**Tea-service sideboard: product brief**

**Who and why**
- Offices serve tea in meeting rooms from trolleys and window sills. They want a wooden sideboard cabinet, in dark red-brown, to pour on and to store the service in.

**What it must do**
- Hold two 500 x 330 mm trays side by side on top. Cups up to 90 mm tall mustn't be pushed off the back or ends.
- Show the tea set while shut: pots 190 mm tall, on two levels.
- Hide supplies: flasks 310 mm tall, and crates 250 mm wide that go straight in.
- Keep spoons and 90 mm tins where they are seen from above.
- Open by hand, with nothing on the front to catch clothes.

**Size and mass**
- At most 1350 wide, 450 deep and 900 mm high; worktop 670 to 850 mm above the floor.
- Nothing opened may reach more than 400 mm into the aisle.
- At most 65 kg, for two people to carry.

**Loads and safety**
- 40 kg spread over the top, 12 kg on each storage level, 8 kg with the small things. No level may sag more than 4 mm in years of use.
- Stands free with everything open. Fixed to the wall, it mustn't tip when a child hangs on an opened part with 250 N.
- Strength to EN 16121. Anything see-through must break safely.

**Surroundings**
- Dry, heated rooms; level hard floors, mopped weekly; flat walls without skirting. Tea gets spilt on top.
- Damaged fronts and see-through pieces are replaced on site with a screwdriver.

**Making and cost**
- 500 a year, in batches, at 200 euros ex works.
- The maker is a panel-furniture works. Its board comes in 2440 x 1220 mm sheets, and it has no press that clamps a whole cabinet.

## Design

**What the room and the sheet allow**

Two trays need 1000 x 330 mm of clear top. The aisle and the window sill set the upper limits, and within them the board sheet decides, because board is a large part of a 200 euro cabinet. A top 1200 long comes twice out of 2440, and at 375 deep three strips fit in 1220: six tops a sheet. At the limits, a 1350 top comes once per length, and a 425 board (450 less a 25 front strip) gives only two strips. Height follows the same rule. Sides of 716 come three to a length; a worktop at 850 would need sides of 821, and 3 x 821 = 2463 doesn't fit. So the cabinet is 1200 x 400 x 800, with its worktop at 745.

**Three bays behind four doors**

One open bay would let a 16 mm shelf sag too far: 12 kg over 1168 mm gives 5WL³/384EI = 6.9 mm at E = 3000 MPa, before any creep. One central upright cures that, but its two doors, nearly 600 wide, would break the 400 mm aisle limit. Sliding doors take no aisle, but one leaf always covers part of the storage.

I use two dividers, 550 apart, with 293 mm bays outside them. The middle bay shows the tea set behind two glazed doors, which meet without a post. Solid doors hide the supplies. A drawer under the display holds the small things.

The 546 mm display shelf, with 12 kg and its own 2.3 kg, sags 0.8 mm at first; three times that for creep is still under 3. The outer shelves sit one 32 mm step lower, which leaves 335 mm beneath them for flasks.

**Board that stays flat and takes a cutter**

Solid beech doors would swell by about 314 x 0.3% x 4 = 3.8 mm for a 4% rise in moisture, more than the 3 mm gaps between fronts. Chipboard is cheaper, but its coarse core would show in every routed edge. Veneered MDF stays flat, and its cut edges can be stained and lacquered. Veneer and beech get one mahogany stain, for the dark red-brown asked for.

The carcass and fronts are 16 mm. Making them all 25 would add about 16 kg and break the 65 kg limit. Only the top is 25: it takes dowel holes 12 deep from above over a groove 6 deep from below, which would meet in a 16 mm board.

Where tea runs and the shape goes deeper than a 2 mm edging, I use solid beech: a 25 x 25 nosing along the front, and a 55 mm gallery round the back and ends. The gallery stands above half the height of a 90 mm cup, so a pushed cup meets it above its middle.

**Opening without handles**

Knobs catch clothes, and push latches add five bought mechanisms. Instead, each front has two U-shaped notches in its top edge, 25 wide, 37 deep in the doors and 33 in the drawer. Behind each, a relief 5 mm wider all round and 8 deep gives the fingertips something to hook. A fine line, 3 wide and 2 deep, runs across each front below them.

Solid doors hinge on the sides and glazed ones on the dividers. Hinged on the same divider, a solid and a glazed door would lean into each other once both opened past 90 degrees. Bought 35 mm cup hinges close themselves, so no catches are needed. The solid doors open 105 degrees and the glazed ones 100. A bevel behind each glazed door's hinged edge clears the divider. Rubber buffers 2.5 high stop the doors; a small block under the top gives the glazed pair something to meet.

**Glass that can be changed**

A glazed door could be four rails dowelled together, but EN 16121 loads an open door downwards, and those corners would carry it. I rout each door from one panel, with a 171 x 360 window and a rebate behind. The 4 mm toughened pane is bought cut, with 1 mm of play, and held by four screwed clips.

**The drawer**

To be seen from above, the contents must come right out, so the slides are full-extension, 350 long and rated 100 kg a pair. Drawer and load weigh about 12; the rest is for a child who hangs on the open front. The slides need 19.1 mm a side and get 19.5. The front sits on dry dowels and is held by cams, so it comes off with a screwdriver.

**Keeping it upright**

The cabinet tips about its front glides, 10 mm behind the carcass's front edge. The carcass, about 40 kg with its centre 0.19 m behind them, gives 75 Nm. Open doors take 13, the open drawer 9 and its 8 kg load 15, which leaves about 38 Nm.

A child's 250 N on the drawer front, 0.38 m out, makes 95 Nm, so the wall must help. Two steel angles under the top are screwed to it from inside the outer bays, 685 above the floor. They share 57 / 0.685 = 83 N. Each starts to yield at 235 x 40 x 2.5² / 6 / 35 = 280 N.

**Joints without a press**

A fully glued carcass would need clamping. Cams and bolts pull the main joints tight at once, while 8 mm dowels locate them and carry shear. The back stands in grooves against racking: two 5 mm panels, with a muntin that halves the free width behind the display.

**How the shop makes it**

Boards are sawn and edged, and a router drills faces and cuts grooves, notches and windows. Edges are bored in a jig. Blind holes therefore keep to one face where possible, and cutouts have round corners. Beech parts are sawn and rounded with stock cutters. Hinges, slides, cams, bolts, dowels, pins, clips, panes, glides, buffers, brackets and screws are bought. On level floors plain nylon glides do; they hold the boards 4 mm off the mopped floor.

**Order of assembly**

1. Dowel the plinth rails under the bottom.
2. Join the deck between the dividers, stand them on the bottom and screw them from below.
3. Add the sides, lock the cams and knock in the glides.
4. Stand the muntin in the bottom's groove and slide the back panels down beside it.
5. Lower on the top with its nosing, galleries, stop and brackets; lock it and screw the back.
6. Lay the shelves, fit the drawer and hang the doors.
7. Screw the brackets to the wall on site.

**Check against the brief**

- Size: met, 1200 x 400 x 800; worktop 745.
- Trays: met, 1168 x 374 of flat top.
- Cups: met at the back and ends. The end galleries start 10 mm behind the front edge, with 10 mm corners; at full height 20 mm in, they meet a cup's middle. Starting 35 mm in, with 40 mm corners, they would reach full height only 75 mm in and miss cups at the front corners.
- Pots: met, 201 mm on the lower level and 245 under the door stop. The glazed doors' top rail hides the top 7 mm of the upper pots; with the shelves 20 mm higher it would hide 27. The bottom rail hides the lowest 40 mm of the lower pots; the other 150 show. Flasks: met, 335.
- Crates: met, 278 mm clear past the hinges.
- Tins: met, 105 mm inside the drawer, which opens to within 7 mm of its full inside length.
- Front: met, no handles. The notches do leave small openings into the bays.
- Aisle: met; the drawer reaches 344 mm and a solid door 295.
- Mass: met, about 55 kg.
- Loads and sag: met by calculation on the shelves, under 3 mm on the longest. The top meets it too: with all 40 kg over the middle bay and its own 4 kg there, 3 x 5WL³/384EI = 1.9 mm. For a 5 mm drawer bottom I estimate about 4 mm after creep, right at the limit, so it is 6 mm, in wider grooves: 4 x (5/6)³ = 2.3 mm. That estimate is to be tested.
- Standing free: met, about 38 Nm in hand.
- Child's pull: met by calculation as far as the brackets, which hold it; the wall screws and plugs are chosen on site and must be sized for the same pull. At the open front, 0.37 m out, 250 N loads the slides like 25.5 x 0.37 / 0.18 = 52 kg spread along the drawer, and drawer and load add 12. Those 64 kg are far over a 25 kg pair, so the slides are rated 100. In a full cabinet about 570 N then comes down at the front under each divider: 250 from the divider, 260 from the child's lever and 60 from the drawer run out. One glide, rated 50 kg, would be over its rating; two take 285 N each. Whether slides and glides survive is to be tested.
- EN 16121: to be tested. The weak spot is the glazed door, where the notches leave 38 mm above the window in front (35 at the line), and 25 at the back, between relief and rebate. A window 20 mm taller would leave 18 and 5, and I estimate 17 MPa there with 30 kg on the open door, near the strength of bare MDF: too thin beside glass. As drawn, the rail's section at a notch resists bending with about 2500 mm³. Even if this rail alone carried the 294 N, the notch 79 mm from its middle would see 294 x 79 / 2500 = 9 MPa, about half.
- Safe breakage: met by toughened glass.
- Replacement on site: met for panes, doors and drawer front.
- Spills and mopping: beech, lacquer and glides serve these; to be tested.
- Cost: not costed; parts and working hours must be priced against the 200 euros before release. The sheet layout, MDF, routed notches and plain glides serve it; the heavy slides don't.

One more trial comes before ordering: the glazed doors' half-overlay hinge must swing clear of the solid doors, so I need a sample.

design.py (build123d, millimetres) builds the pieces and their assembly, and ends with product, the parts list, where each made piece names the folder of its shop programs. Its other words: bodies: what moves as one, the first standing still; joins: how the copies of a body hold; joints: a tree, each at 0 in the pose drawn; after: joints that move first; holds_by: the pair that keeps a setting, or hand, or load; flexible: thin and springy; stops: copies that meet at the end of a range; order: each copy with the way it comes from, and how far; show: about six seconds of the product at work; carries: the load of its use; yearly: how many are made in a year; spec: the ratings, loads, sizes and flows of such a product. Part 1 of 2:

FILE: design.py
"""Tea-service sideboard in veneered MDF and beech: two solid doors, two glazed doors over a drawer, and a gallery round the top.

x = 0 is the cabinet's middle, y = 0 the carcass's front edge, z = 0 the floor.
"""
from collections import namedtuple

from build123d import *


# Carcass
WIDTH, DEPTH, HEIGHT = 1200, 400, 800
BOARD, TOP_T = 16, 25  # face veneers and 2 mm wood edgings are drawn as part of each board
NOSE, NOSE_R = 25, 10  # the solid nosing of the top stands out over the fronts
GALLERY_H, GALLERY_R, GALLERY_Y = 55, 10, -15  # the end galleries run out over the nosing's flat
PLINTH_H = 60  # from the floor
GLIDE_D, GLIDE_H, STEM_D, STEM_L = 14, 4, 5, 10  # knock-in glides keep the boards off the floor
PLINTH_YS = (10, 351)  # middles of the two rails
BAY = 550  # between the dividers
DECK_Z = 226  # underside of the deck over the drawer
CASE_D = DEPTH - NOSE
CASE_H = HEIGHT - GALLERY_H - TOP_T
INSIDE = WIDTH - 2 * BOARD
SIDE_X, DIVIDER_X = INSIDE / 2, BAY / 2  # inner faces
SIDE_MID, DIVIDER_MID = SIDE_X + BOARD / 2, DIVIDER_X + BOARD / 2
FLOOR_Z = PLINTH_H + BOARD
INSIDE_H = CASE_H - FLOOR_Z
STOP_L, STOP_D, STOP_SCREW_X = 60, 24, 16  # door stop under the top

# Back: two panels and a muntin
PANEL_T, PANEL_PLAY = 5, 0.5
GROOVE_W, GROOVE_D = 5.6, 6  # with room for the lacquer and a thick panel
TENON_T = GROOVE_W - 0.2
MUNTIN_W = 40
REAR_Y = CASE_D - BOARD / 2  # middle of back, muntin and rear gallery
INSIDE_D = REAR_Y - PANEL_T / 2
BACK_X = MUNTIN_W / 2 - GROOVE_D + PANEL_PLAY
BACK_W = SIDE_X + GROOVE_D - PANEL_PLAY - BACK_X
BACK_H = INSIDE_H + 2 * (GROOVE_D - PANEL_PLAY)
BACK_SCREW_ZS = (-224, 0, 224)  # from the back's middle
DECK_NOTCH_W, CUTOUT_R = 52, 5  # room for the muntin

# Anti-tip brackets under the top, one behind each solid door. Their upright legs lie on the wall,
# and are screwed to it from inside the cabinet, through notches in the back
OUTER_X = (SIDE_MID + DIVIDER_MID) / 2  # middle of an outer bay
BRACKET_L, BRACKET_W, BRACKET_T = 50, 40, 2.5
BRACKET_HOLE, BRACKET_XS, WALL_HOLE = 35, (-11, 11), 6.5  # holes from the corner, and across; for a 6 mm wall screw
BACK_NOTCH_W, BACK_NOTCH_H = BRACKET_W + 4, 52

# Shelves, on the 32 mm system
PITCH = 32
ROW_YS = (37, 325)  # rows of shelf pins and cams
SHELF_Z, SHELF_Y, SHELF_D, SHELF_PLAY = 443, 12, 345, 2
SIDE_SHELF_Z = SHELF_Z - PITCH
PIN_D, PIN_L, PIN_IN, PIN_COLLAR, PIN_COLLAR_T, PIN_HOLE = 5, 16, 7.5, 7, 1.5, 9.5  # shelf pin 5 x 16
RECESS_W, RECESS_L, RECESS_D = 6, 10, 3  # a shelf drops over its pins and can't slide out
PIN_Z = SHELF_Z + RECESS_D - PIN_D / 2
PIN_ZS = [PIN_Z + k * PITCH for k in (-1, 0, 1)]

# Dowels 8 x 30, cams 15 and their bolts 34
DOWEL_D, DOWEL_L, FACE_HOLE, EDGE_HOLE = 8, 30, 12, 20
CAM_D, CAM_H, CAM_BORE, CAM_HOLE, CAM_SET = 15, 12, 15.3, 12.5, 34
CAM_TURN = 90  # drawn where it meets the bolt's head; the rest of its half turn draws the joint tight
BOLT_PILOT, BOLT_HOLE = 5, 8
DOWEL_YS = (ROW_YS[0] + PITCH, ROW_YS[1] - PITCH)
DIVIDER_SCREW_YS = (101, 261)
PLINTH_XS, PLINTH_ZS = (-448, 0, 448), (18, 46)
GLIDE_XS = [x + k * PITCH / 2 for x in (-DIVIDER_MID, DIVIDER_MID) for k in (-1, 1)]  # two share each divider's load
NOSING_XS = range(-480, 481, 10 * PITCH)
GALLERY_XS, GALLERY_YS = range(-512, 513, 4 * PITCH), range(53, 310, 2 * PITCH)
PILOT = {3: 2.1, 3.5: 2.5, 4: 2.8}  # for each size of screw
PILOT_DEPTH, LONG_PILOT = 12.5, 26
CLEARANCE = 0.5  # round a screw's shank

# Fronts
GAP, EASE = 3, 1.5
BEHIND = 2.5  # between a front and the carcass: the height of its buffers
FRONT_Z, FRONT_TOP = 62, CASE_H - GAP
NOTCH_W, NOTCH_PITCH, NOTCH_X = 25, 48, 62  # the first notch, from a door's free edge
DOOR_NOTCH, DRAWER_NOTCH = 37, 33
RELIEF, RELIEF_D = 5, 8  # finger room behind the notches
LINE_W, LINE_D = 3, 2
DOOR_BAND, DRAWER_BAND = 75, 43  # from a front's top to the lower edge of its line
BUFFER_D, BUFFER_IN, BUFFER_X = 8, 4.5, 14  # from a front's edges, and from the cabinet's middle

# Slide-on concealed hinge with a 35 mm cup; its links, closing spring and end stop are inside it
CUP_D, CUP_H, CUP_HOLE, CUP_SCREWS, CUP_SCREW_IN, CUP_FLANGE = 35, 11.5, 12.5, 48, 6, 1.2
CUP_PLAY = 0.5  # the cup is this much under its bore
Hinge = namedtuple("Hinge", "kind rim pivot_in pivot neck swing")  # pivot_in: into the door; rim, pivot, neck: from the upright's face
FULL = Hinge("Full", -13, 8.6, -10.2, 0.8, 105)
HALF = Hinge("Half", -1.5, 9.3, 2.5, 14.5, 100)  # an open glazed door stays out of the solid door's swing
PLATE_X, PLATE_T, HINGE_HOLE = BEHIND + ROW_YS[0], 2, 4.2
SADDLE_W, SADDLE_H, ARM_H, CLAMP_X = 10, 8, 12, PLATE_X + 12
ARM_X, NECK_X = PLATE_X - 3, PLATE_X - 25
DOOR_RIM, GLAZED_RIM = 3, 6  # from the cup to the door's edge
DOOR_HINGES, GLAZED_HINGES = (-228, 228), (-160, 160)  # from the middle of door and window
BEVEL, BEVEL_ANGLE = 4, 60  # behind a glazed door's hinged edge, to clear the divider

# Doors
DOOR_X, GLAZED_X = SIDE_X + DOOR_RIM - FULL.rim, DIVIDER_X + GLAZED_RIM - HALF.rim  # hinged edges
DOOR_W, DOOR_H = DOOR_X - GLAZED_X - GAP, FRONT_TOP - FRONT_Z
DOOR_Z = FRONT_Z + DOOR_H / 2
GLAZED_W, GLAZED_Z = GLAZED_X - GAP / 2, 232
STILE_W, BOTTOM_RAIL_H = 55, 50
WINDOW_W, WINDOW_H = GLAZED_W - 2 * STILE_W, FRONT_TOP - DOOR_BAND - GLAZED_Z - BOTTOM_RAIL_H
WINDOW_X, WINDOW_Z = GLAZED_X - GLAZED_W / 2, GLAZED_Z + BOTTOM_RAIL_H + WINDOW_H / 2
WINDOW_R = 2.5  # the cutter rounds the corners of window and rebate
GLASS_T, GLASS_PLAY, GLASS_R, REBATE, REBATE_D = 4, 1, 3, 8, 6
CLIP_X, CLIP_ZS, CLIP_W, CLIP_T = 40, (-115, 115), 12, 4
PAD_X, PAD_D, PAD_T = 51.5, 6, 3  # foam under each clip's nose, squeezed to 2 on the pane

# Drawer, on ball-bearing slides 53 x 350
SLIDE_L, SLIDE_W, SLIDE_T, SLIDE_BALL, SLIDE_HOLE = 350, 19.1, 2, 4.8, 4.5
SLIDE_ROOM = 19.5  # the slide takes 19.1 to 19.6 a side and never less
OUTER_H, MIDDLE_H, INNER_H, MIDDLE_Z, BALL_Z = 53, 43, 33, 4.4, 11
OUTER_YS, INNER_YS = (37, 165, 325), (35, 175, 315)  # the rails' screws
SLIDE_SET = 2  # upright slots in the inner rails set the drawer front's gaps by this much each way
STAGE_L, TAB_X, TAB_Y = SLIDE_L / 2, -12, 8  # each of the two stages ends on a tab
DRAWER_W, DRAWER_H = 2 * GLAZED_X, GLAZED_Z - GAP - FRONT_Z
BOX_Z, BOX_H, BOX_L = 146, 120, SLIDE_L
BOX_X = DIVIDER_X - SLIDE_ROOM - BOARD  # inner faces of the drawer's sides
BOX_GROOVE_Z, BOX_JOINTS = -48, (-PITCH, PITCH)  # from the box's middle
BOX_PANEL_T, BOX_GROOVE_W = 6, 6.6  # the drawer's bottom is thicker than the back

X, Y, Z = Vector(1, 0, 0), Vector(0, 1, 0), Vector(0, 0, 1)
MIN, MID, MAX = Align.MIN, Align.CENTER, Align.MAX
HANDS = [("Left", -1, 1), ("Right", 1, 2)]  # name, sign of x, copy number
HANDED = ("side", "divider", "gallery", "door", "glazed door", "drawer side")
BOTH = (-1, 1)


# Features that many boards share

def bore(points, out, d, depth=None):
    """Holes in the face that looks toward out."""
    with Locations(*[Plane(p, z_dir=out) for p in points]):
        Hole(d / 2, depth)


def countersink(points, out, screw):
    """Clearance holes that take a screw's head flush."""
    with Locations(*[Plane(p, z_dir=out) for p in points]):
        CounterSinkHole((screw + CLEARANCE) / 2, screw, counter_sink_angle=90)


def cam_seats(points, edge, face):
    """For bolts that enter an edge at these points: their holes, and the cams' seats in the face."""
    bore([Vector(p) - edge * CAM_SET + face * BOARD / 2 for p in points], face, CAM_BORE, CAM_HOLE)
    bore(points, edge, BOLT_HOLE, CAM_SET)


def groove(middle, out, along, length, width=GROOVE_W):
    """A groove for a panel, with round ends where it stops."""
    with BuildSketch(Plane(middle, x_dir=along, z_dir=out)) as slot:
        SlotCenterToCenter(length, width)
    extrude(slot.sketch, amount=-GROOVE_D, mode=Mode.SUBTRACT)


def notches(xs, top, depth, more=0, amount=BOARD):
    """U-shaped finger notches in a front's top edge, cut from its back."""
    with BuildSketch(Plane.XZ) as slots:
        with Locations(*[(x, top) for x in xs]):
            SlotOverall(2 * (depth + more), NOTCH_W + 2 * more, rotation=90)
    extrude(slots.sketch, amount=amount, mode=Mode.SUBTRACT)


def line(z):
    """The fine groove across a front, from its lower edge z."""
    with Locations((0, -BOARD, z)):
        Box(WIDTH, LINE_D, LINE_W, align=(MID, MIN, MIN), mode=Mode.SUBTRACT)


def window(more, depth):
    """A glazed door's window, or the rebate round it, cut from the back."""
    with BuildSketch(Plane.XZ) as opening:
        with Locations((-GLAZED_W / 2, 0)):
            RectangleRounded(WINDOW_W + 2 * more, WINDOW_H + 2 * more, WINDOW_R)
    extrude(opening.sketch, amount=depth, mode=Mode.SUBTRACT)


def cup_seats(rim, heights):
    """Bores and pilots for 35 mm hinge cups in a door whose hinged edge is x = 0."""
    x = -rim - CUP_D / 2
    bore([(x, 0, z) for z in heights], Y, CUP_D, CUP_HOLE)
    bore([(x - CUP_SCREW_IN, 0, z + s * CUP_SCREWS / 2) for z in heights for s in BOTH], Y, PILOT[3.5], PILOT_DEPTH)


def plate_pilots(heights):
    """Pilots for hinge plates in an upright whose inner face is x = 0."""
    bore([(0, ROW_YS[0], z + s * PITCH / 2) for z in heights for s in BOTH], -X, PILOT[3.5], PILOT_DEPTH)


def door_notch_xs(free_edge):
    return [free_edge + NOTCH_X, free_edge + NOTCH_X + NOTCH_PITCH]


# Carcass

def make_top():
    with BuildPart() as top:
        Box(WIDTH, CASE_D, TOP_T, align=(MID, MIN, MIN))
        groove((0, REAR_Y, 0), -Z, X, INSIDE + 2 * (GROOVE_D - PANEL_PLAY))
        uprights = [s * x for s in BOTH for x in (DIVIDER_MID, SIDE_MID)]
        bore([(x, y, 0) for x in uprights for y in ROW_YS], -Z, BOLT_PILOT, FACE_HOLE)
        bore([(x, y, 0) for x in uprights for y in DOWEL_YS], -Z, DOWEL_D, FACE_HOLE)
        bore([(s * STOP_SCREW_X, STOP_D / 2, 0) for s in BOTH], -Z, PILOT[3.5], EDGE_HOLE)
        bore([(s * OUTER_X + x, CASE_D - BRACKET_HOLE, 0) for s in BOTH for x in BRACKET_XS], -Z, PILOT[4], EDGE_HOLE)
        bore([(x, 0, TOP_T / 2) for x in NOSING_XS], -Y, DOWEL_D, EDGE_HOLE)
        bore([(x, REAR_Y, TOP_T) for x in GALLERY_XS], Z, DOWEL_D, FACE_HOLE)
        bore([(s * SIDE_MID, y, TOP_T) for s in BOTH for y in GALLERY_YS], Z, DOWEL_D, FACE_HOLE)
    return top.part


def make_nosing():
    with BuildPart() as nosing:
        Box(WIDTH, NOSE, TOP_T, align=(MID, MAX, MIN))
        fillet(nosing.edges().filter_by(Axis.X).group_by(Axis.Y)[0], NOSE_R)
        bore([(x, 0, TOP_T / 2) for x in NOSING_XS], Y, DOWEL_D, FACE_HOLE)
    return nosing.part


def make_rear_gallery():
    with BuildPart() as gallery:
        Box(INSIDE, BOARD, GALLERY_H, align=(MID, MID, MIN))
        fillet(gallery.edges().filter_by(Axis.X).group_by(Axis.Z)[-1], EASE)
        bore([(x, 0, 0) for x in GALLERY_XS], -Z, DOWEL_D, EDGE_HOLE)
        for s in BOTH:
            bore([(s * SIDE_X, 0, GALLERY_H / 2)], s * X, DOWEL_D, EDGE_HOLE)
    return gallery.part


def make_right_gallery():
    with BuildPart() as gallery:
        with Locations((0, GALLERY_Y, 0)):
            Box(BOARD, CASE_D - GALLERY_Y, GALLERY_H, align=MIN)
        fillet(gallery.edges().filter_by(Axis.X).group_by(Axis.Z)[-1].sort_by(Axis.Y)[0], GALLERY_R)
        upper = [e for face in gallery.faces().filter_by(Axis.X) for e in face.edges() if e.center().Z > 0 and e.center().Y < REAR_Y]
        fillet(upper, EASE)
        bore([(BOARD / 2, y, 0) for y in GALLERY_YS], -Z, DOWEL_D, EDGE_HOLE)
        bore([(0, REAR_Y, GALLERY_H / 2)], -X, DOWEL_D, FACE_HOLE)
    return gallery.part


def make_right_side():
    with BuildPart() as side:
        with Locations((0, 0, GLIDE_H)):
            Box(BOARD, CASE_D, CASE_H - GLIDE_H, align=MIN)
        groove((0, REAR_Y, CASE_H / 2), -X, Z, CASE_H)
        cam_seats([(BOARD / 2, y, CASE_H) for y in ROW_YS], Z, -X)
        bore([(BOARD / 2, y, CASE_H) for y in DOWEL_YS], Z, DOWEL_D, EDGE_HOLE)
        bore([(0, y, PLINTH_H + BOARD / 2) for y in ROW_YS], -X, BOLT_PILOT, FACE_HOLE)
        bore([(0, y, PLINTH_H + BOARD / 2) for y in DOWEL_YS], -X, DOWEL_D, FACE_HOLE)
        bore([(0, y, z) for y in PLINTH_YS for z in PLINTH_ZS], -X, DOWEL_D, FACE_HOLE)
        bore([(0, y, z) for y in ROW_YS for z in PIN_ZS], -X, PIN_D, PIN_HOLE)
        bore([(BOARD / 2, y, GLIDE_H) for y in ROW_YS], -Z, STEM_D, FACE_HOLE)
        plate_pilots([DOOR_Z + z for z in DOOR_HINGES])
    return side.part


def make_right_divider():
    with BuildPart() as divider:
        Box(BOARD, INSIDE_D, INSIDE_H, align=MIN)
        cam_seats([(BOARD / 2, y, INSIDE_H) for y in ROW_YS], Z, -X)
        bore([(BOARD / 2, y, INSIDE_H) for y in DOWEL_YS], Z, DOWEL_D, EDGE_HOLE)
        bore([(BOARD / 2, y, 0) for y in ROW_YS], -Z, DOWEL_D, EDGE_HOLE)
        bore([(BOARD / 2, y, 0) for y in DIVIDER_SCREW_YS], -Z, PILOT[4], LONG_PILOT)
        bore([(BOARD / 2, INSIDE_D, INSIDE_H / 2 + z) for z in BACK_SCREW_ZS], Y, PILOT[4], LONG_PILOT)
        deck = DECK_Z + BOARD / 2 - FLOOR_Z
        bore([(0, y, deck) for y in ROW_YS], -X, BOLT_PILOT, FACE_HOLE)
        bore([(0, y, deck) for y in DOWEL_YS], -X, DOWEL_D, FACE_HOLE)
        bore([(0, y, z - FLOOR_Z) for y in ROW_YS for z in PIN_ZS], -X, PIN_D)
        bore([(0, y, BOX_Z - FLOOR_Z) for y in OUTER_YS], -X, PILOT[4], PILOT_DEPTH)
        plate_pilots([WINDOW_Z + z - FLOOR_Z for z in GLAZED_HINGES])
    return divider.part


def make_bottom():
    with BuildPart() as bottom:
        Box(INSIDE, CASE_D, BOARD, align=(MID, MIN, MIN))
        groove((0, REAR_Y, BOARD), Z, X, INSIDE)
        bore([(x, y, 0) for x in PLINTH_XS for y in PLINTH_YS], -Z, DOWEL_D, FACE_HOLE)
        for s in BOTH:
            cam_seats([(s * SIDE_X, y, BOARD / 2) for y in ROW_YS], s * X, -Z)
            bore([(s * SIDE_X, y, BOARD / 2) for y in DOWEL_YS], s * X, DOWEL_D, EDGE_HOLE)
            bore([(s * DIVIDER_MID, y, BOARD) for y in ROW_YS], Z, DOWEL_D, FACE_HOLE)
            countersink([(s * DIVIDER_MID, y, 0) for y in DIVIDER_SCREW_YS], -Z, 4)
    return bottom.part


def make_plinth_rail():
    with BuildPart() as rail:
        with Locations((0, 0, GLIDE_H)):
            Box(INSIDE, BOARD, PLINTH_H - GLIDE_H, align=(MID, MID, MIN))
        bore([(x, 0, PLINTH_H) for x in PLINTH_XS], Z, DOWEL_D, EDGE_HOLE)
        bore([(x, 0, GLIDE_H) for x in GLIDE_XS], -Z, STEM_D, FACE_HOLE)
        for s in BOTH:
            bore([(s * SIDE_X, 0, z) for z in PLINTH_ZS], s * X, DOWEL_D, EDGE_HOLE)
    return rail.part


def make_deck():
    with BuildPart() as deck:
        with BuildSketch():
            Rectangle(BAY, INSIDE_D, align=(MID, MIN))
            with Locations((0, REAR_Y)):
                RectangleRounded(DECK_NOTCH_W, BOARD + 2 * PANEL_PLAY, CUTOUT_R, mode=Mode.SUBTRACT)
        extrude(amount=BOARD)
        for s in BOTH:
            cam_seats([(s * DIVIDER_X, y, BOARD / 2) for y in ROW_YS], s * X, -Z)
            bore([(s * DIVIDER_X, y, BOARD / 2) for y in DOWEL_YS], s * X, DOWEL_D, EDGE_HOLE)
    return deck.part


def make_back_muntin():
    with BuildPart() as muntin:
        Box(MUNTIN_W, BOARD, INSIDE_H)
        Box(MUNTIN_W, TENON_T, BACK_H)  # stub tenons, for the grooves in top and bottom
        for s in BOTH:
            groove((s * MUNTIN_W / 2, 0, 0), s * X, Z, BACK_H)
    return muntin.part


def make_back_panel():
    with BuildPart() as back:
        with BuildSketch(Plane.XZ):
            Rectangle(BACK_W, BACK_H, align=(MIN, MID))
            with Locations((OUTER_X - BACK_X, BACK_H / 2)):
                RectangleRounded(BACK_NOTCH_W, 2 * BACK_NOTCH_H, CUTOUT_R, mode=Mode.SUBTRACT)
        extrude(amount=PANEL_T / 2, both=True)
        bore([(DIVIDER_MID - BACK_X, PANEL_T / 2, z) for z in BACK_SCREW_ZS], Y, 4 + CLEARANCE)
    return back.part


def shelf(opening):
    length = opening - 2 * SHELF_PLAY
    with BuildPart() as board:
        Box(length, SHELF_D, BOARD, align=(MID, MIN, MIN))
        with BuildSketch():
            with Locations(*[(s * length / 2, y - SHELF_Y) for s in BOTH for y in ROW_YS]):
                SlotOverall(2 * RECESS_L, RECESS_W)
        extrude(amount=RECESS_D, mode=Mode.SUBTRACT)
    return board.part


def make_display_shelf():
    return shelf(BAY)


def make_side_shelf():
    return shelf(SIDE_X - DIVIDER_X - BOARD)


def make_door_stop():
    with BuildPart() as stop:
        Box(STOP_L, STOP_D, BOARD, align=(MID, MIN, MIN))
        countersink([(s * STOP_SCREW_X, STOP_D / 2, 0) for s in BOTH], -Z, 3.5)
    return stop.part


# Doors: each piece has its back on y = 0

def make_right_door():
    with BuildPart() as door:
        Box(DOOR_W, BOARD, DOOR_H, align=(MAX, MAX, MID))
        notches(door_notch_xs(-DOOR_W), DOOR_H / 2, DOOR_NOTCH)
        fillet(door.edges().group_by(Axis.Y)[0], EASE)
        notches(door_notch_xs(-DOOR_W), DOOR_H / 2, DOOR_NOTCH, RELIEF, RELIEF_D)
        line(DOOR_H / 2 - DOOR_BAND)
        cup_seats(DOOR_RIM, DOOR_HINGES)
    return door.part


def make_right_glazed_door():
    """Routed from one panel; z = 0 is the middle of its window."""
    top = FRONT_TOP - WINDOW_Z
    with BuildPart() as door:
        with Locations((0, 0, top)):
            Box(GLAZED_W, BOARD, FRONT_TOP - GLAZED_Z, align=MAX)
        back = door.faces().sort_by(Axis.Y)[-1]
        chamfer(back.edges().sort_by(Axis.X)[-1], BEVEL, angle=BEVEL_ANGLE, reference=back)
        notches(door_notch_xs(-GLAZED_W), top, DOOR_NOTCH)
        fillet(door.edges().group_by(Axis.Y)[0], EASE)
        notches(door_notch_xs(-GLAZED_W), top, DOOR_NOTCH, RELIEF, RELIEF_D)
        window(0, BOARD)
        window(REBATE, REBATE_D)
        line(WINDOW_H / 2)
        line(-WINDOW_H / 2 - LINE_W)
        cup_seats(GLAZED_RIM, GLAZED_HINGES)
        bore([(x, 0, z) for x in (-CLIP_X, CLIP_X - GLAZED_W) for z in CLIP_ZS], Y, PILOT[3], PILOT_DEPTH)
    return door.part


# Drawer: each piece but the bottom has z = 0 at the middle of the box

DRAWER_TOP = FRONT_Z + DRAWER_H - BOX_Z
DRAWER_NOTCH_XS = [s * NOTCH_PITCH / 2 for s in BOTH]
BOX_BOTTOM_W = 2 * (BOX_X + GROOVE_D - PANEL_PLAY)

def make_drawer_front():
    with BuildPart() as front:
        with Locations((0, 0, DRAWER_TOP)):
            Box(DRAWER_W, BOARD, DRAWER_H, align=(MID, MAX, MAX))
        notches(DRAWER_NOTCH_XS, DRAWER_TOP, DRAWER_NOTCH)
        fillet(front.edges().group_by(Axis.Y)[0], EASE)
        notches(DRAWER_NOTCH_XS, DRAWER_TOP, DRAWER_NOTCH, RELIEF, RELIEF_D)
        line(DRAWER_TOP - DRAWER_BAND)
        groove((0, 0, BOX_GROOVE_Z), Y, X, BOX_BOTTOM_W, BOX_GROOVE_W)
        for s in BOTH:
            bore([(s * (BOX_X + BOARD / 2), 0, z) for z in BOX_JOINTS], Y, BOLT_PILOT, FACE_HOLE)
            bore([(s * (BOX_X + BOARD / 2), 0, 0)], Y, DOWEL_D, FACE_HOLE)
    return front.part

def make_right_drawer_side():
    with BuildPart() as side:
        Box(BOARD, BOX_L, BOX_H, align=(MIN, MIN, MID))
        groove((0, BOX_L / 2, BOX_GROOVE_Z), -X, Y, BOX_L, BOX_GROOVE_W)
        cam_seats([(BOARD / 2, 0, z) for z in BOX_JOINTS], -Y, -X)
        bore([(BOARD / 2, 0, 0)], -Y, DOWEL_D, EDGE_HOLE)
        bore([(0, BOX_L - BOARD / 2, z) for z in BOX_JOINTS], -X, DOWEL_D, FACE_HOLE)
        bore([(BOARD, BEHIND + y, 0) for y in INNER_YS], X, PILOT[4], PILOT_DEPTH)
    return side.part


def make_drawer_back():
    with BuildPart() as back:
        Box(2 * BOX_X, BOARD, BOX_H)
        groove((0, -BOARD / 2, BOX_GROOVE_Z), -Y, X, 2 * BOX_X, BOX_GROOVE_W)
        for s in BOTH:
            bore([(s * BOX_X, 0, z) for z in BOX_JOINTS], s * X, DOWEL_D, EDGE_HOLE)
    return back.part


def make_drawer_bottom():
    with BuildPart() as bottom:
        Box(BOX_BOTTOM_W, BOX_L - BOARD + 2 * (GROOVE_D - PANEL_PLAY), BOX_PANEL_T)
    return bottom.part


# Left-hand pieces

def make_left_gallery():
    return mirror(make_right_gallery(), Plane.YZ)


def make_left_side():
    return mirror(make_right_side(), Plane.YZ)


def make_left_divider():
    return mirror(make_right_divider(), Plane.YZ)


def make_left_door():
    return mirror(make_right_door(), Plane.YZ)


def make_left_glazed_door():
    return mirror(make_right_glazed_door(), Plane.YZ)


def make_left_drawer_side():
    return mirror(make_right_drawer_side(), Plane.YZ)


# Bought parts

def turned(*outline):
    with BuildPart() as part:
        with BuildSketch(Plane.XZ):
            with BuildLine():
                Polyline(*outline, close=True)
            make_face()
        revolve(axis=Axis.Z)
    return part.part


def make_screw(d, length):
    return turned((0, 0), (d, 0), (d / 2, -d / 2), (d / 2, 1.2 * d - length), (0.04 * d, -length), (0, -length))


def make_pan_screw(d, length):
    head = [(0, 0.4 * d), (0.7 * d, 0.4 * d), (d, 0.2 * d), (d, 0)]
    return turned(*head, (d / 2, 0), (d / 2, 0.8 * d - length), (0.1 * d, -length), (0, -length))


def make_glide():
    pad = [(0, GLIDE_H), (GLIDE_D / 2 - 1, GLIDE_H), (GLIDE_D / 2, GLIDE_H - 1), (GLIDE_D / 2, 0)]
    r = STEM_D / 2 + 0.04  # the ribbed stem is drawn plain, as it grips in its hole
    return turned(*pad, (r, 0), (r, 1 - STEM_L), (r - 0.5, -STEM_L), (0, -STEM_L))


def make_clamp_screw():
    return turned((0, 3.1), (2.5, 3.1), (4, 1.9), (4, 0), (2, 0), (2, -10), (0, -10))


def make_buffer():
    return turned((0, 0), (BUFFER_D / 2, 0), (BUFFER_D / 2 - 0.65, -BEHIND), (0, -BEHIND))


def make_dowel():
    with BuildPart() as dowel:
        Cylinder(DOWEL_D / 2, DOWEL_L)  # without its glue flutes
        chamfer(dowel.edges().filter_by(GeomType.CIRCLE), 1)
    return dowel.part


def make_shelf_pin():
    with BuildPart() as pin:
        with Locations((0, 0, -PIN_IN)):
            Cylinder(PIN_D / 2, PIN_L, align=(MID, MID, MIN))
        chamfer(pin.edges().filter_by(GeomType.CIRCLE), 0.5)
        Cylinder(PIN_COLLAR / 2, PIN_COLLAR_T, align=(MID, MID, MIN))
    return pin.part


def make_cam_bolt():
    thread = [(0, -11), (2.3, -11), (3.1, -9), (3.1, 0)]  # a plain thread, and no cross recess in the head
    shank = [(3.75, 0), (3.75, 1.5), (3, 1.5), (3, 24.9), (2, 25.9), (2, 29.9)]
    head = [(3.4, 30.4), (3.4, 31.6), (2.6, 32.4), (0, 32.4)]
    return turned(*thread, *shank, *head)


def make_cam():
    with BuildPart() as cam:
        Cylinder(CAM_D / 2, CAM_H, align=(MID, MID, MAX))
        with Locations((1.1, 0, -3)):  # off-centre track, which draws the bolt's head in
            Cylinder(5, CAM_H, align=(MID, MID, MAX), mode=Mode.SUBTRACT)
        with BuildSketch(Plane.XZ):  # slot for the neck
            with Locations((CAM_D * 0.45, -BOARD / 2)):
                Rectangle(CAM_D / 2, 4.6)
        revolve(axis=Axis.Z, revolution_arc=200, mode=Mode.SUBTRACT)
        with Locations((CAM_D / 2, 0, -BOARD / 2)):  # mouth, open below
            Cylinder(3.7, CAM_D, rotation=(0, 90, 0), mode=Mode.SUBTRACT)
            Box(CAM_D, 7.4, CAM_H, align=(MID, MID, MAX), mode=Mode.SUBTRACT)
        Box(7.5, 1.3, 4.4, mode=Mode.SUBTRACT)  # cross slot
        Box(1.3, 7.5, 4.4, mode=Mode.SUBTRACT)
    return cam.part


def make_pane():
    with BuildPart() as pane:
        lap = REBATE - GLASS_PLAY
        Box(WINDOW_W + 2 * lap, GLASS_T, WINDOW_H + 2 * lap, align=(MID, MAX, MID))
        fillet(pane.edges().filter_by(Axis.Y), GLASS_R)
    return pane.part


def make_glass_clip():
    with BuildPart() as clip:
        with BuildSketch():
            with Locations((-CLIP_W / 2, 0)):
                RectangleRounded(STILE_W - CLIP_X + CLIP_W / 2, CLIP_W, CLIP_W / 2 - 1, align=(MIN, MID))
        extrude(amount=CLIP_T)
        countersink([(0, 0, CLIP_T)], Z, 3)
    return clip.part


def make_glass_pad():
    with BuildPart() as pad:
        Cylinder(PAD_D / 2, PAD_T, align=(MID, MID, MAX))
    return pad.part


def make_wall_bracket():
    with BuildPart() as bracket:
        with BuildSketch(Plane.YZ):
            for inset, mode in ((0, Mode.ADD), (BRACKET_T, Mode.SUBTRACT)):
                with Locations((-inset, inset)):
                    RectangleRounded(2 * BRACKET_L, 2 * BRACKET_L, 2 * BRACKET_T - inset, align=(MAX, MIN), mode=mode)
            Rectangle(BRACKET_L, BRACKET_L, align=(MAX, MIN), mode=Mode.INTERSECT)
        extrude(amount=BRACKET_W / 2, both=True)
        bore([(x, -BRACKET_HOLE, 0) for x in BRACKET_XS], -Z, 4 + CLEARANCE)
        bore([(0, 0, BRACKET_HOLE)], Y, WALL_HOLE)
    return bracket.part


def make_hinge_plate():
    with BuildPart() as plate:
        with Locations((PLATE_X, 0, 0)):
            Box(38, 16, PLATE_T, align=(MID, MID, MIN))
            Box(38, SADDLE_W, SADDLE_H, align=(MID, MID, MIN))  # the arm slides on to this saddle
        with BuildSketch():
            with Locations((PLATE_X, 0)):
                SlotOverall(PITCH + 14, 14, rotation=90)
        extrude(amount=PLATE_T)
        with Locations(*[(PLATE_X, s * PITCH / 2, PLATE_T) for s in BOTH]):
            CounterSinkHole(HINGE_HOLE / 2, 3.6, counter_sink_angle=90)
        bore([(CLAMP_X, 0, SADDLE_H)], Z, 4)  # M4
    return plate.part


def make_hinge_arm(hinge):
    pivot, neck, nose = hinge.pivot, hinge.neck, 0.8 - CUP_H
    with BuildPart() as arm:
        with Locations((ARM_X, 0, ARM_H)):
            Box(46, 13, ARM_H - PLATE_T, align=(MID, MID, MAX))
        fillet(arm.edges().filter_by(Axis.X).group_by(Axis.Z)[-1], 1.5)
        with Locations((PLATE_X + 1, 0, 0)):
            Box(40, SADDLE_W, SADDLE_H, align=(MID, MID, MIN), mode=Mode.SUBTRACT)
        with Locations((CLAMP_X - 4, 0, ARM_H)):  # fork, which slides under the clamp screw and sets the depth
            Box(20, 4.2, ARM_H, align=(MIN, MID, MAX), mode=Mode.SUBTRACT)
        with Locations((PLATE_X - 17, 0, ARM_H)):  # screw for the side gap
            Cylinder(3.2, 1.6)
            Box(5, 1, 1.6, mode=Mode.SUBTRACT)
        with BuildSketch(Plane.XZ):  # the links, as one neck on one pin
            Polygon((nose, neck), (3, neck), (NECK_X, 5), (NECK_X, ARM_H), (5, neck + 5), (nose, neck + 5), align=None)
            with Locations((nose, pivot)):
                Rectangle(1.5, neck - pivot, align=MIN)
            with Locations((-hinge.pivot_in, pivot)):
                Circle(1.5)
                Circle(1.03, mode=Mode.SUBTRACT)
        extrude(amount=3.8, both=True)
    return arm.part


def make_hinge_cup(hinge):
    middle = hinge.rim + CUP_D / 2
    with BuildPart() as cup:
        with BuildSketch(Plane.YZ):  # flange
            with Locations((0, middle)):
                Circle(CUP_D / 2 + CUP_FLANGE)
            with Locations((0, middle + CUP_SCREW_IN)):
                SlotOverall(CUP_SCREWS + 14, 13)
                with GridLocations(CUP_SCREWS, 0, 2, 1):
                    Circle(HINGE_HOLE / 2, mode=Mode.SUBTRACT)
        extrude(amount=CUP_FLANGE)
        with Locations(Plane((0, 0, middle), z_dir=X)):
            Cylinder((CUP_D - CUP_PLAY) / 2, CUP_H, align=(MID, MID, MAX))
        with BuildSketch(Plane.YZ.offset(CUP_FLANGE)):  # pocket, with two cheeks that carry the pin
            with Locations((0, middle)):
                Circle((CUP_D - CUP_PLAY) / 2 - 0.6)
            with Locations(*[(s * (4 + CUP_D / 2), hinge.pivot + 2) for s in BOTH]):
                Rectangle(CUP_D, CUP_D, align=(MID, MAX), mode=Mode.SUBTRACT)
        extrude(amount=0.5 - CUP_H - CUP_FLANGE, mode=Mode.SUBTRACT)
        with Locations((-hinge.pivot_in, 0, hinge.pivot)):
            Cylinder(1, 10, rotation=(90, 0, 0))
    return cup.part


def channel(height, web, lip, turned_in, back, front):
    """One rail of a slide: a C section from its web to its lips."""
    low, deep = min(web, lip), abs(lip - web)
    with BuildPart() as part:
        with BuildSketch(Plane.YZ.offset(back)):
            with Locations((0, low)):
                Rectangle(height, deep, align=(MID, MIN))
            with Locations((0, low + (SLIDE_T if web < lip else -SLIDE_T))):
                Rectangle(height - 2 * SLIDE_T - 2 * turned_in, deep, align=(MID, MIN), mode=Mode.SUBTRACT)
            with Locations((0, (web + lip) / 2)):
                Rectangle(height - 2 * SLIDE_T, deep - 2 * SLIDE_T, mode=Mode.SUBTRACT)
        extrude(amount=front - back)
        fillet(part.edges().filter_by(Axis.X).group_by(Axis.Z)[0 if web < lip else -1], SLIDE_T)
    return part.part


def ball_rows(x, outer, inner):
    return Locations(*[Location((x, s * (outer + inner - 2 * SLIDE_T) / 4, BALL_Z), (0, 90, 0)) for s in BOTH])


def make_outer_rail():
    with BuildPart() as part:
        add(channel(OUTER_H, 0, SLIDE_W - 1.8, 1.5, -SLIDE_L, 0))
        with ball_rows(-SLIDE_L / 2, OUTER_H, MIDDLE_H):
            Cylinder(SLIDE_BALL / 2 + 0.05, SLIDE_L + 1, mode=Mode.SUBTRACT)
        with Locations((-SLIDE_L, 0, 0)):  # rear stop
            Box(SLIDE_T, OUTER_H / 3, SLIDE_W - 3, align=(MIN, MID, MIN))
        with Locations(*[(TAB_X, s * TAB_Y, SLIDE_T) for s in BOTH]):  # stop the middle rail
            Box(2, 4, 2.2, align=(MIN, MID, MIN))
        bore([(-y, 0, SLIDE_T) for y in OUTER_YS], Z, SLIDE_HOLE)
    return part.part


def make_middle_rail():
    with BuildPart() as part:
        add(channel(MIDDLE_H, MIDDLE_Z, SLIDE_W - 1.4, 1.5, 3 - SLIDE_L, -1))
        bore([(-y, 0, MIDDLE_Z) for y in OUTER_YS], Z, 10)  # lets the screws through
        with Locations(*[(TAB_X - STAGE_L, s * TAB_Y, MIDDLE_Z) for s in BOTH]):  # meet the outer rail's tabs
            Box(2, 4, 2.2, align=(MAX, MID, MAX))
        with Locations((TAB_X, 0, MIDDLE_Z)):  # stops the catch
            Box(2, 8, 4.6, align=(MIN, MID, MIN))
        with ball_rows(-0.74 * SLIDE_L, OUTER_H, MIDDLE_H):  # rows of balls, as bars
            Cylinder(SLIDE_BALL / 2, 0.44 * SLIDE_L)
        with ball_rows(-0.26 * SLIDE_L, MIDDLE_H, INNER_H):
            Cylinder(SLIDE_BALL / 2, 0.44 * SLIDE_L)
    return part.part


def make_inner_rail():
    with BuildPart() as part:
        add(channel(INNER_H, SLIDE_ROOM, 7.2, 0, 3 - SLIDE_L, 0))
        with ball_rows(-SLIDE_L / 2, MIDDLE_H, INNER_H):
            Cylinder(SLIDE_BALL / 2 + 0.05, SLIDE_L + 1, mode=Mode.SUBTRACT)
        with BuildSketch(Plane.XY.offset(SLIDE_ROOM)):
            with Locations(*[(-y, 0) for y in INNER_YS]):
                SlotCenterToCenter(2 * SLIDE_SET, SLIDE_HOLE, rotation=90)
        extrude(amount=-SLIDE_T, mode=Mode.SUBTRACT)
    return part.part


def make_slide_catch():
    """A sprung tongue in the inner rail: it rides over the middle rail's tab going in, and butts on it coming out."""
    tip, web, thick = TAB_X - STAGE_L, SLIDE_ROOM - SLIDE_T, 0.8
    with BuildPart() as catch:
        with BuildSketch(Plane.XZ):
            Polygon((tip, 8), (tip, 8 + thick), (tip - 40, web), (tip - 50, web), (tip - 50, web - thick), (tip - 40, web - thick), align=None)
        extrude(amount=4, both=True)
    return catch.part


# Where the fittings go

# Hinge and slide screws leave 3 mm or more of a 16 mm board over their tips
SCREWS = {"Divider screw": (4, 40), "Stop screw": (3.5, 35), "Plate screw": (3.5, 14), "Clip screw": (3, 16)}  # in countersinks
PAN_SCREWS = {"Back screw": (4, 30), "Bracket screw": (4, 20), "Cup screw": (3.5, 13), "Slide screw": (4, 13)}  # on plain holes
fittings = {}  # copy: (its place, the board that it sits in, the piece that it holds)


def fit(kind, points, out, board, other=None, x_dir=None):
    for p in points:
        fittings[f"{kind}-{len(copies(kind)) + 1}"] = (Plane(p, x_dir=x_dir, z_dir=out), board, other)


def copies(kind, *boards):
    """The copies of a fitting, or those of them that sit in these boards."""
    return [name for name, (_, board, _) in fittings.items() if name.rpartition("-")[0] == kind and (not boards or board in boards)]


def placed(kind, part):
    return [fittings[name][0].location * part for name in copies(kind)]


def dowelled(board, other, out, points, sunk=FACE_HOLE - 1):
    """Dowels that are set so deep in one board, and enter the other."""
    fit("Dowel", [Vector(p) + out * (DOWEL_L / 2 - sunk) for p in points], out, board, other)


def cammed(board, other, out, points, face):
    """Bolts in one board's face, and their cams, hooked on them, in the other."""
    fit("Cam bolt", points, out, board, other)
    mouth = (-out).rotate(Axis((0, 0, 0), face), -CAM_TURN)
    fit("Cam", [Vector(p) + out * CAM_SET + face * BOARD / 2 for p in points], face, other, board, mouth)


def hinged(hinge, s, face_x, heights, upright, door):
    for part, board in (("plate", upright), ("arm", door), ("cup", door)):
        fit(f"{hinge.kind} hinge {part}", [(s * face_x, -BEHIND, z) for z in heights], -s * X, board, x_dir=Y)
    x, y = face_x - hinge.rim - CUP_D / 2 - CUP_SCREW_IN, CUP_FLANGE - BEHIND
    fit("Cup screw", [(s * x, y, z + k * CUP_SCREWS / 2) for z in heights for k in BOTH], Y, door)
    fit("Plate screw", [(s * (face_x - PLATE_T + 0.1), ROW_YS[0], z + k * PITCH / 2) for z in heights for k in BOTH], -s * X, upright)
    fit("Clamp screw", [(s * (face_x - ARM_H), CLAMP_X - BEHIND, z) for z in heights], -s * X, upright)


WORKTOP = CASE_H + TOP_T
dowelled("Nosing-1", "Top-1", Y, [(x, 0, CASE_H + TOP_T / 2) for x in NOSING_XS])
dowelled("Top-1", "Rear gallery-1", Z, [(x, REAR_Y, WORKTOP) for x in GALLERY_XS])
for n, y in enumerate(PLINTH_YS, 1):
    dowelled("Bottom-1", f"Plinth rail-{n}", -Z, [(x, y, PLINTH_H) for x in PLINTH_XS])
    fit("Glide", [(x, y, GLIDE_H) for x in GLIDE_XS], -Z, f"Plinth rail-{n}")

for hand, s, n in HANDS:
    side, divider, gallery, door, glazed, box = (f"{hand} {name}-1" for name in HANDED)
    inward = -s * X

    dowelled("Top-1", gallery, Z, [(s * SIDE_MID, y, WORKTOP) for y in GALLERY_YS])
    dowelled(gallery, "Rear gallery-1", inward, [(s * SIDE_X, REAR_Y, WORKTOP + GALLERY_H / 2)])
    for upright, x in ((side, SIDE_MID), (divider, DIVIDER_MID)):
        dowelled("Top-1", upright, -Z, [(s * x, y, CASE_H) for y in DOWEL_YS])
        cammed("Top-1", upright, -Z, [(s * x, y, CASE_H) for y in ROW_YS], inward)
    for upright, board, x, z in ((side, "Bottom-1", SIDE_X, PLINTH_H), (divider, "Deck-1", DIVIDER_X, DECK_Z)):
        dowelled(upright, board, inward, [(s * x, y, z + BOARD / 2) for y in DOWEL_YS])
        cammed(upright, board, inward, [(s * x, y, z + BOARD / 2) for y in ROW_YS], -Z)
    for k, y in enumerate(PLINTH_YS, 1):
        dowelled(side, f"Plinth rail-{k}", inward, [(s * SIDE_X, y, z) for z in PLINTH_ZS])
    dowelled("Bottom-1", divider, Z, [(s * DIVIDER_MID, y, FLOOR_Z) for y in ROW_YS])
    fit("Divider screw", [(s * DIVIDER_MID, y, PLINTH_H) for y in DIVIDER_SCREW_YS], -Z, divider)
    fit("Glide", [(s * SIDE_MID, y, GLIDE_H) for y in ROW_YS], -Z, side)
    fit("Back screw", [(s * DIVIDER_MID, INSIDE_D + PANEL_T, FLOOR_Z + INSIDE_H / 2 + z) for z in BACK_SCREW_ZS], Y, divider)
    fit("Wall bracket", [(s * OUTER_X, CASE_D, CASE_H)], -Z, "Top-1", x_dir=-X)
    fit("Bracket screw", [(s * OUTER_X + x, CASE_D - BRACKET_HOLE, CASE_H - BRACKET_T) for x in BRACKET_XS], -Z, "Top-1")
    fit("Stop screw", [(s * STOP_SCREW_X, STOP_D / 2, CASE_H - BOARD)], -Z, "Top-1")

    fit("Shelf pin", [(s * DIVIDER_X, y, PIN_Z) for y in ROW_YS], inward, divider, "Display shelf-1")
    fit("Shelf pin", [(s * (DIVIDER_X + BOARD), y, PIN_Z - PITCH) for y in ROW_YS], -inward, divider, f"Side shelf-{n}")
    fit("Shelf pin", [(s * SIDE_X, y, PIN_Z - PITCH) for y in ROW_YS], inward, side, f"Side shelf-{n}")

    hinged(FULL, s, SIDE_X, [DOOR_Z + z for z in DOOR_HINGES], side, door)
    hinged(HALF, s, DIVIDER_X, [WINDOW_Z + z for z in GLAZED_HINGES], divider, glazed)
    for edge, k in ((GLAZED_X, -1), (GAP / 2, 1)):
        points = [Vector(s * (edge + k * CLIP_X), -BEHIND, WINDOW_Z + z) for z in CLIP_ZS]
        fit("Glass clip", points, Y, glazed, x_dir=s * k * X)
        fit("Glass pad", [p + s * k * X * (PAD_X - CLIP_X) for p in points], Y, glazed, f"Pane-{n}")
        fit("Clip screw", [p + Y * CLIP_T for p in points], Y, glazed)
    fit("Buffer", [(s * (DOOR_X - DOOR_W + BUFFER_IN), -BEHIND, z) for z in (FRONT_TOP - DOOR_BAND, PLINTH_H + BOARD / 2)], -Y, door)
    fit("Buffer", [(s * BUFFER_X, -BEHIND, z) for z in (CASE_H - BOARD / 2, GLAZED_Z + BUFFER_IN)], -Y, glazed)
    fit("Buffer", [(s * (GLAZED_X - BUFFER_IN), -BEHIND, BOX_Z + PITCH)], -Y, "Drawer front-1")

    dowelled(box, "Drawer front-1", -Y, [(s * (BOX_X + BOARD / 2), -BEHIND, BOX_Z)], EDGE_HOLE - 1)
    cammed("Drawer front-1", box, Y, [(s * (BOX_X + BOARD / 2), -BEHIND, BOX_Z + z) for z in BOX_JOINTS], inward)
    dowelled(box, "Drawer back-1", inward, [(s * BOX_X, BOX_L - BEHIND - BOARD / 2, BOX_Z + z) for z in BOX_JOINTS])
    for kind, board in (("Outer rail", divider), ("Middle rail", divider), ("Inner rail", box), ("Slide catch", box)):
        fit(kind, [(s * DIVIDER_X, 0, BOX_Z)], inward, board, x_dir=-Y)
    fit("Slide screw", [(s * (DIVIDER_X - SLIDE_T), y, BOX_Z) for y in OUTER_YS], inward, divider)
    fit("Slide screw", [(s * (BOX_X + BOARD + SLIDE_T), y, BOX_Z) for y in INNER_YS], -inward, box)


if __name__ == "__main__":
    back_z = FLOOR_Z + INSIDE_H / 2
    plinth_rail, back_panel, side_shelf, pane = make_plinth_rail(), make_back_panel(), make_side_shelf(), make_pane()
    screw = {kind: make_screw(*size) for kind, size in SCREWS.items()} | {kind: make_pan_screw(*size) for kind, size in PAN_SCREWS.items()}
    assembly = Compound(children=[
        Location((0, 0, PLINTH_H)) * make_bottom(),  # Bottom-1
        *[Location((0, y, 0)) * plinth_rail for y in PLINTH_YS],  # Plinth rail
        Location((-SIDE_X, 0, 0)) * make_left_side(),  # Left side-1
        Location((SIDE_X, 0, 0)) * make_right_side(),  # Right side-1
        Location((-DIVIDER_X, 0, FLOOR_Z)) * make_left_divider(),  # Left divider-1
        Location((DIVIDER_X, 0, FLOOR_Z)) * make_right_divider(),  # Right divider-1
        Location((0, 0, DECK_Z)) * make_deck(),  # Deck-1
        Location((0, REAR_Y, back_z)) * make_back_muntin(),  # Back muntin-1
        Location((-BACK_X, REAR_Y, back_z), (0, 0, 180)) * back_panel,  # Back panel-1
        Location((BACK_X, REAR_Y, back_z)) * back_panel,  # Back panel-2

        Location((0, 0, CASE_H)) * make_top(),  # Top-1
        Location((0, 0, CASE_H)) * make_nosing(),  # Nosing-1
        Location((0, REAR_Y, WORKTOP)) * make_rear_gallery(),  # Rear gallery-1
        Location((-SIDE_X, 0, WORKTOP)) * make_left_gallery(),  # Left gallery-1
        Location((SIDE_X, 0, WORKTOP)) * make_right_gallery(),  # Right gallery-1
        Location((0, 0, CASE_H - BOARD)) * make_door_stop(),  # Door stop-1
        Location((0, SHELF_Y, SHELF_Z)) * make_display_shelf(),  # Display shelf-1
        *[Location((s * OUTER_X, SHELF_Y, SIDE_SHELF_Z)) * side_shelf for s in BOTH],  # Side shelf
        Location((-DOOR_X, -BEHIND, DOOR_Z)) * make_left_door(),  # Left door-1
        Location((DOOR_X, -BEHIND, DOOR_Z)) * make_right_door(),  # Right door-1
        Location((-GLAZED_X, -BEHIND, WINDOW_Z)) * make_left_glazed_door(),  # Left glazed door-1
        Location((GLAZED_X, -BEHIND, WINDOW_Z)) * make_right_glazed_door(),  # Right glazed door-1
        *[Location((s * WINDOW_X, GLASS_T - REBATE_D - BEHIND, WINDOW_Z - GLASS_PLAY)) * pane for s in BOTH],  # Pane
        Location((0, -BEHIND, BOX_Z)) * make_drawer_front(),  # Drawer front-1
        Location((-BOX_X, -BEHIND, BOX_Z)) * make_left_drawer_side(),  # Left drawer side-1
        Location((BOX_X, -BEHIND, BOX_Z)) * make_right_drawer_side(),  # Right drawer side-1
        Location((0, BOX_L - BEHIND - BOARD / 2, BOX_Z)) * make_drawer_back(),  # Drawer back-1
        Location((0, (BOX_L - BOARD) / 2 - BEHIND, BOX_Z + BOX_GROOVE_Z - (BOX_GROOVE_W - BOX_PANEL_T) / 2)) * make_drawer_bottom(),  # Drawer bottom-1
        *placed("Outer rail", make_outer_rail()),  # Outer rail
        *placed("Middle rail", make_middle_rail()),  # Middle rail
        *placed("Inner rail", make_inner_rail()),  # Inner rail
        *placed("Slide catch", make_slide_catch()),  # Slide catch
        *placed("Full hinge plate", make_hinge_plate()),  # Full hinge plate
        *placed("Full hinge arm", make_hinge_arm(FULL)),  # Full hinge arm
        *placed("Full hinge cup", make_hinge_cup(FULL)),  # Full hinge cup
        *placed("Half hinge plate", make_hinge_plate()),  # Half hinge plate
        *placed("Half hinge arm", make_hinge_arm(HALF)),  # Half hinge arm
        *placed("Half hinge cup", make_hinge_cup(HALF)),  # Half hinge cup
        *placed("Clamp screw", make_clamp_screw()),  # Clamp screw
        *placed("Dowel", make_dowel()),  # Dowel
        *placed("Cam bolt", make_cam_bolt()),  # Cam bolt
        *placed("Cam", make_cam()),  # Cam
        *placed("Shelf pin", make_shelf_pin()),  # Shelf pin
        *placed("Glass clip", make_glass_clip()),  # Glass clip
        *placed("Glass pad", make_glass_pad()),  # Glass pad
        *placed("Wall bracket", make_wall_bracket()),  # Wall bracket
        *placed("Glide", make_glide()),  # Glide
        *placed("Buffer", make_buffer()),  # Buffer
        *placed("Divider screw", screw["Divider screw"]),  # Divider screw
        *placed("Back screw", screw["Back screw"]),  # Back screw
        *placed("Bracket screw", screw["Bracket screw"]),  # Bracket screw
        *placed("Stop screw", screw["Stop screw"]),  # Stop screw
        *placed("Cup screw", screw["Cup screw"]),  # Cup screw
        *placed("Plate screw", screw["Plate screw"]),  # Plate screw
        *placed("Slide screw", screw["Slide screw"]),  # Slide screw
        *placed("Clip screw", screw["Clip screw"]),  # Clip screw
    ])


# The product: what it is made of, how it moves and how it goes together

def put(what, way=None, travel=50):
    step = {"put": [what] if isinstance(what, str) else what}
    return step if way is None else {**step, "from": way, "travel": travel}


def drive(kind, *boards):
    """Steps that put these fittings in along their own axes."""
    ways = {}
    for name in copies(kind, *boards):
        ways.setdefault(tuple(fittings[name][0].z_dir), []).append(name)
    return [put(names, way) for way, names in ways.items()]


def lock(board):
    """Each cam drops over its bolt's head and is turned clockwise."""
    seats = {name: fittings[name][0] for name in copies("Cam", board)}
    return [{**put(name, at.z_dir), "turn": {"at": at.origin, "axis": at.z_dir, "angle": CAM_TURN}} for name, at in seats.items()]


def prepared(board):
    """A board with the fittings that go into it on the bench."""
    kinds = ("Dowel", "Cam bolt", "Full hinge plate", "Half hinge plate", "Plate screw", "Clamp screw")
    return [put(board), *[step for kind in kinds for step in drive(kind, board)]]


def group(name, steps, way, travel=50):
    return [{"group": name, "steps": steps}, put("@" + name, way, travel)]


def hang(kind, board):
    """Hinges into a door's back; their arms later slide on to the plates."""
    units = zip(copies(f"{kind} hinge arm", board), copies(f"{kind} hinge cup", board))
    return [*[put(list(unit), Y) for unit in units], *drive("Cup screw", board)]


def carried(boards):
    """Boards with the fittings that move with them; a hinge's arm stays on its plate."""
    return boards + [name for name, (_, board, _) in fittings.items() if board in boards and "hinge arm" not in name]


DRAWER = ["Drawer front-1", "Left drawer side-1", "Right drawer side-1", "Drawer back-1", "Drawer bottom-1"]

centre, galleries, drawer = [put("Deck-1")], [put("Rear gallery-1")], [put("Drawer back-1"), put("Drawer bottom-1", -Y)]
ends, doors = [], []
for hand, s, n in HANDS:
    side, divider, gallery, door, glazed, box = (f"{hand} {name}-1" for name in HANDED)
    slide = [put([f"Outer rail-{n}", f"Middle rail-{n}"], -s * X), *drive("Slide screw", divider)]
    centre += group(f"{hand} divider", prepared(divider) + slide, s * X)
    galleries += group(f"{hand} gallery", prepared(gallery), s * X)
    ends += group(f"{hand} side", prepared(side), s * X)
    drawer += group(f"{hand} drawer side", [*prepared(box), put([f"Inner rail-{n}", f"Slide catch-{n}"], s * X), *drive("Slide screw", box)], s * X)
    glazing = [put(f"Pane-{n}", Y), *[step for kind in ("Glass pad", "Glass clip", "Clip screw") for step in drive(kind, glazed)]]
    doors += group(f"{hand} glazed door", [put(glazed), *glazing, *hang("Half", glazed), put(copies("Buffer", glazed), Y)], -Y, 100)
    doors += group(f"{hand} door", [put(door), *hang("Full", door), put(copies("Buffer", door), Y)], -Y, 100)
drawer += group("drawer front", [*prepared("Drawer front-1"), put(copies("Buffer", "Drawer front-1"), Y)], -Y)
drawer += lock("Left drawer side-1") + lock("Right drawer side-1")
case = [*prepared("Bottom-1"), put(["Plinth rail-1", "Plinth rail-2"], -Z),
        *group("centre", centre + lock("Deck-1"), Z), *drive("Divider screw"), *ends, *lock("Bottom-1"), *drive("Glide")]
worktop = [*prepared("Top-1"), *group("nosing", prepared("Nosing-1"), -Y), *group("galleries", galleries, Z),
           put("Door stop-1", -Z), *drive("Stop screw"), *drive("Wall bracket"), *drive("Bracket screw")]

BOARDS = ["Top", "Nosing", "Rear gallery", "Bottom", "Plinth rail", "Deck", "Back muntin", "Back panel", "Display shelf", "Side shelf", "Door stop",
          "Drawer front", "Drawer back", "Drawer bottom", *[f"{hand} {name}" for hand, *_ in HANDS for name in HANDED]]
SOLID = ("Nosing", "Rear gallery", "Left gallery", "Right gallery")  # shaped deeper than an edging, and wetted by spills
SLIDE = {"bought": "three-rail ball slide 53 x 350 with release catch and hold-in detent, full extension, 100 kg", "material": "zinc steel", "finish": "zinc steel"}
STAGE = {"type": "slide", "axis": -Y, "range": [0, STAGE_L]}
HINGES = {h.kind: {"bought": f"concealed cup hinge 35 mm, {h.kind.lower()} overlay, self-closing, {h.swing} deg, slide-on, with plate",
                   "material": "mild steel", "finish": "nickel-plated steel"} for h in (FULL, HALF)}
HINGE_PARTS = {"plate": {"grams": 16, "threads": [{"male": False, "d": 4, "pitch": 0.7, "from": [CLAMP_X, 0, SADDLE_H], "to": [CLAMP_X, 0, 0]}]},
               "arm": {"grams": 30}, "cup": {"grams": 19}}

product = {
    "name": "Tea-service sideboard",
    "yearly": 500,
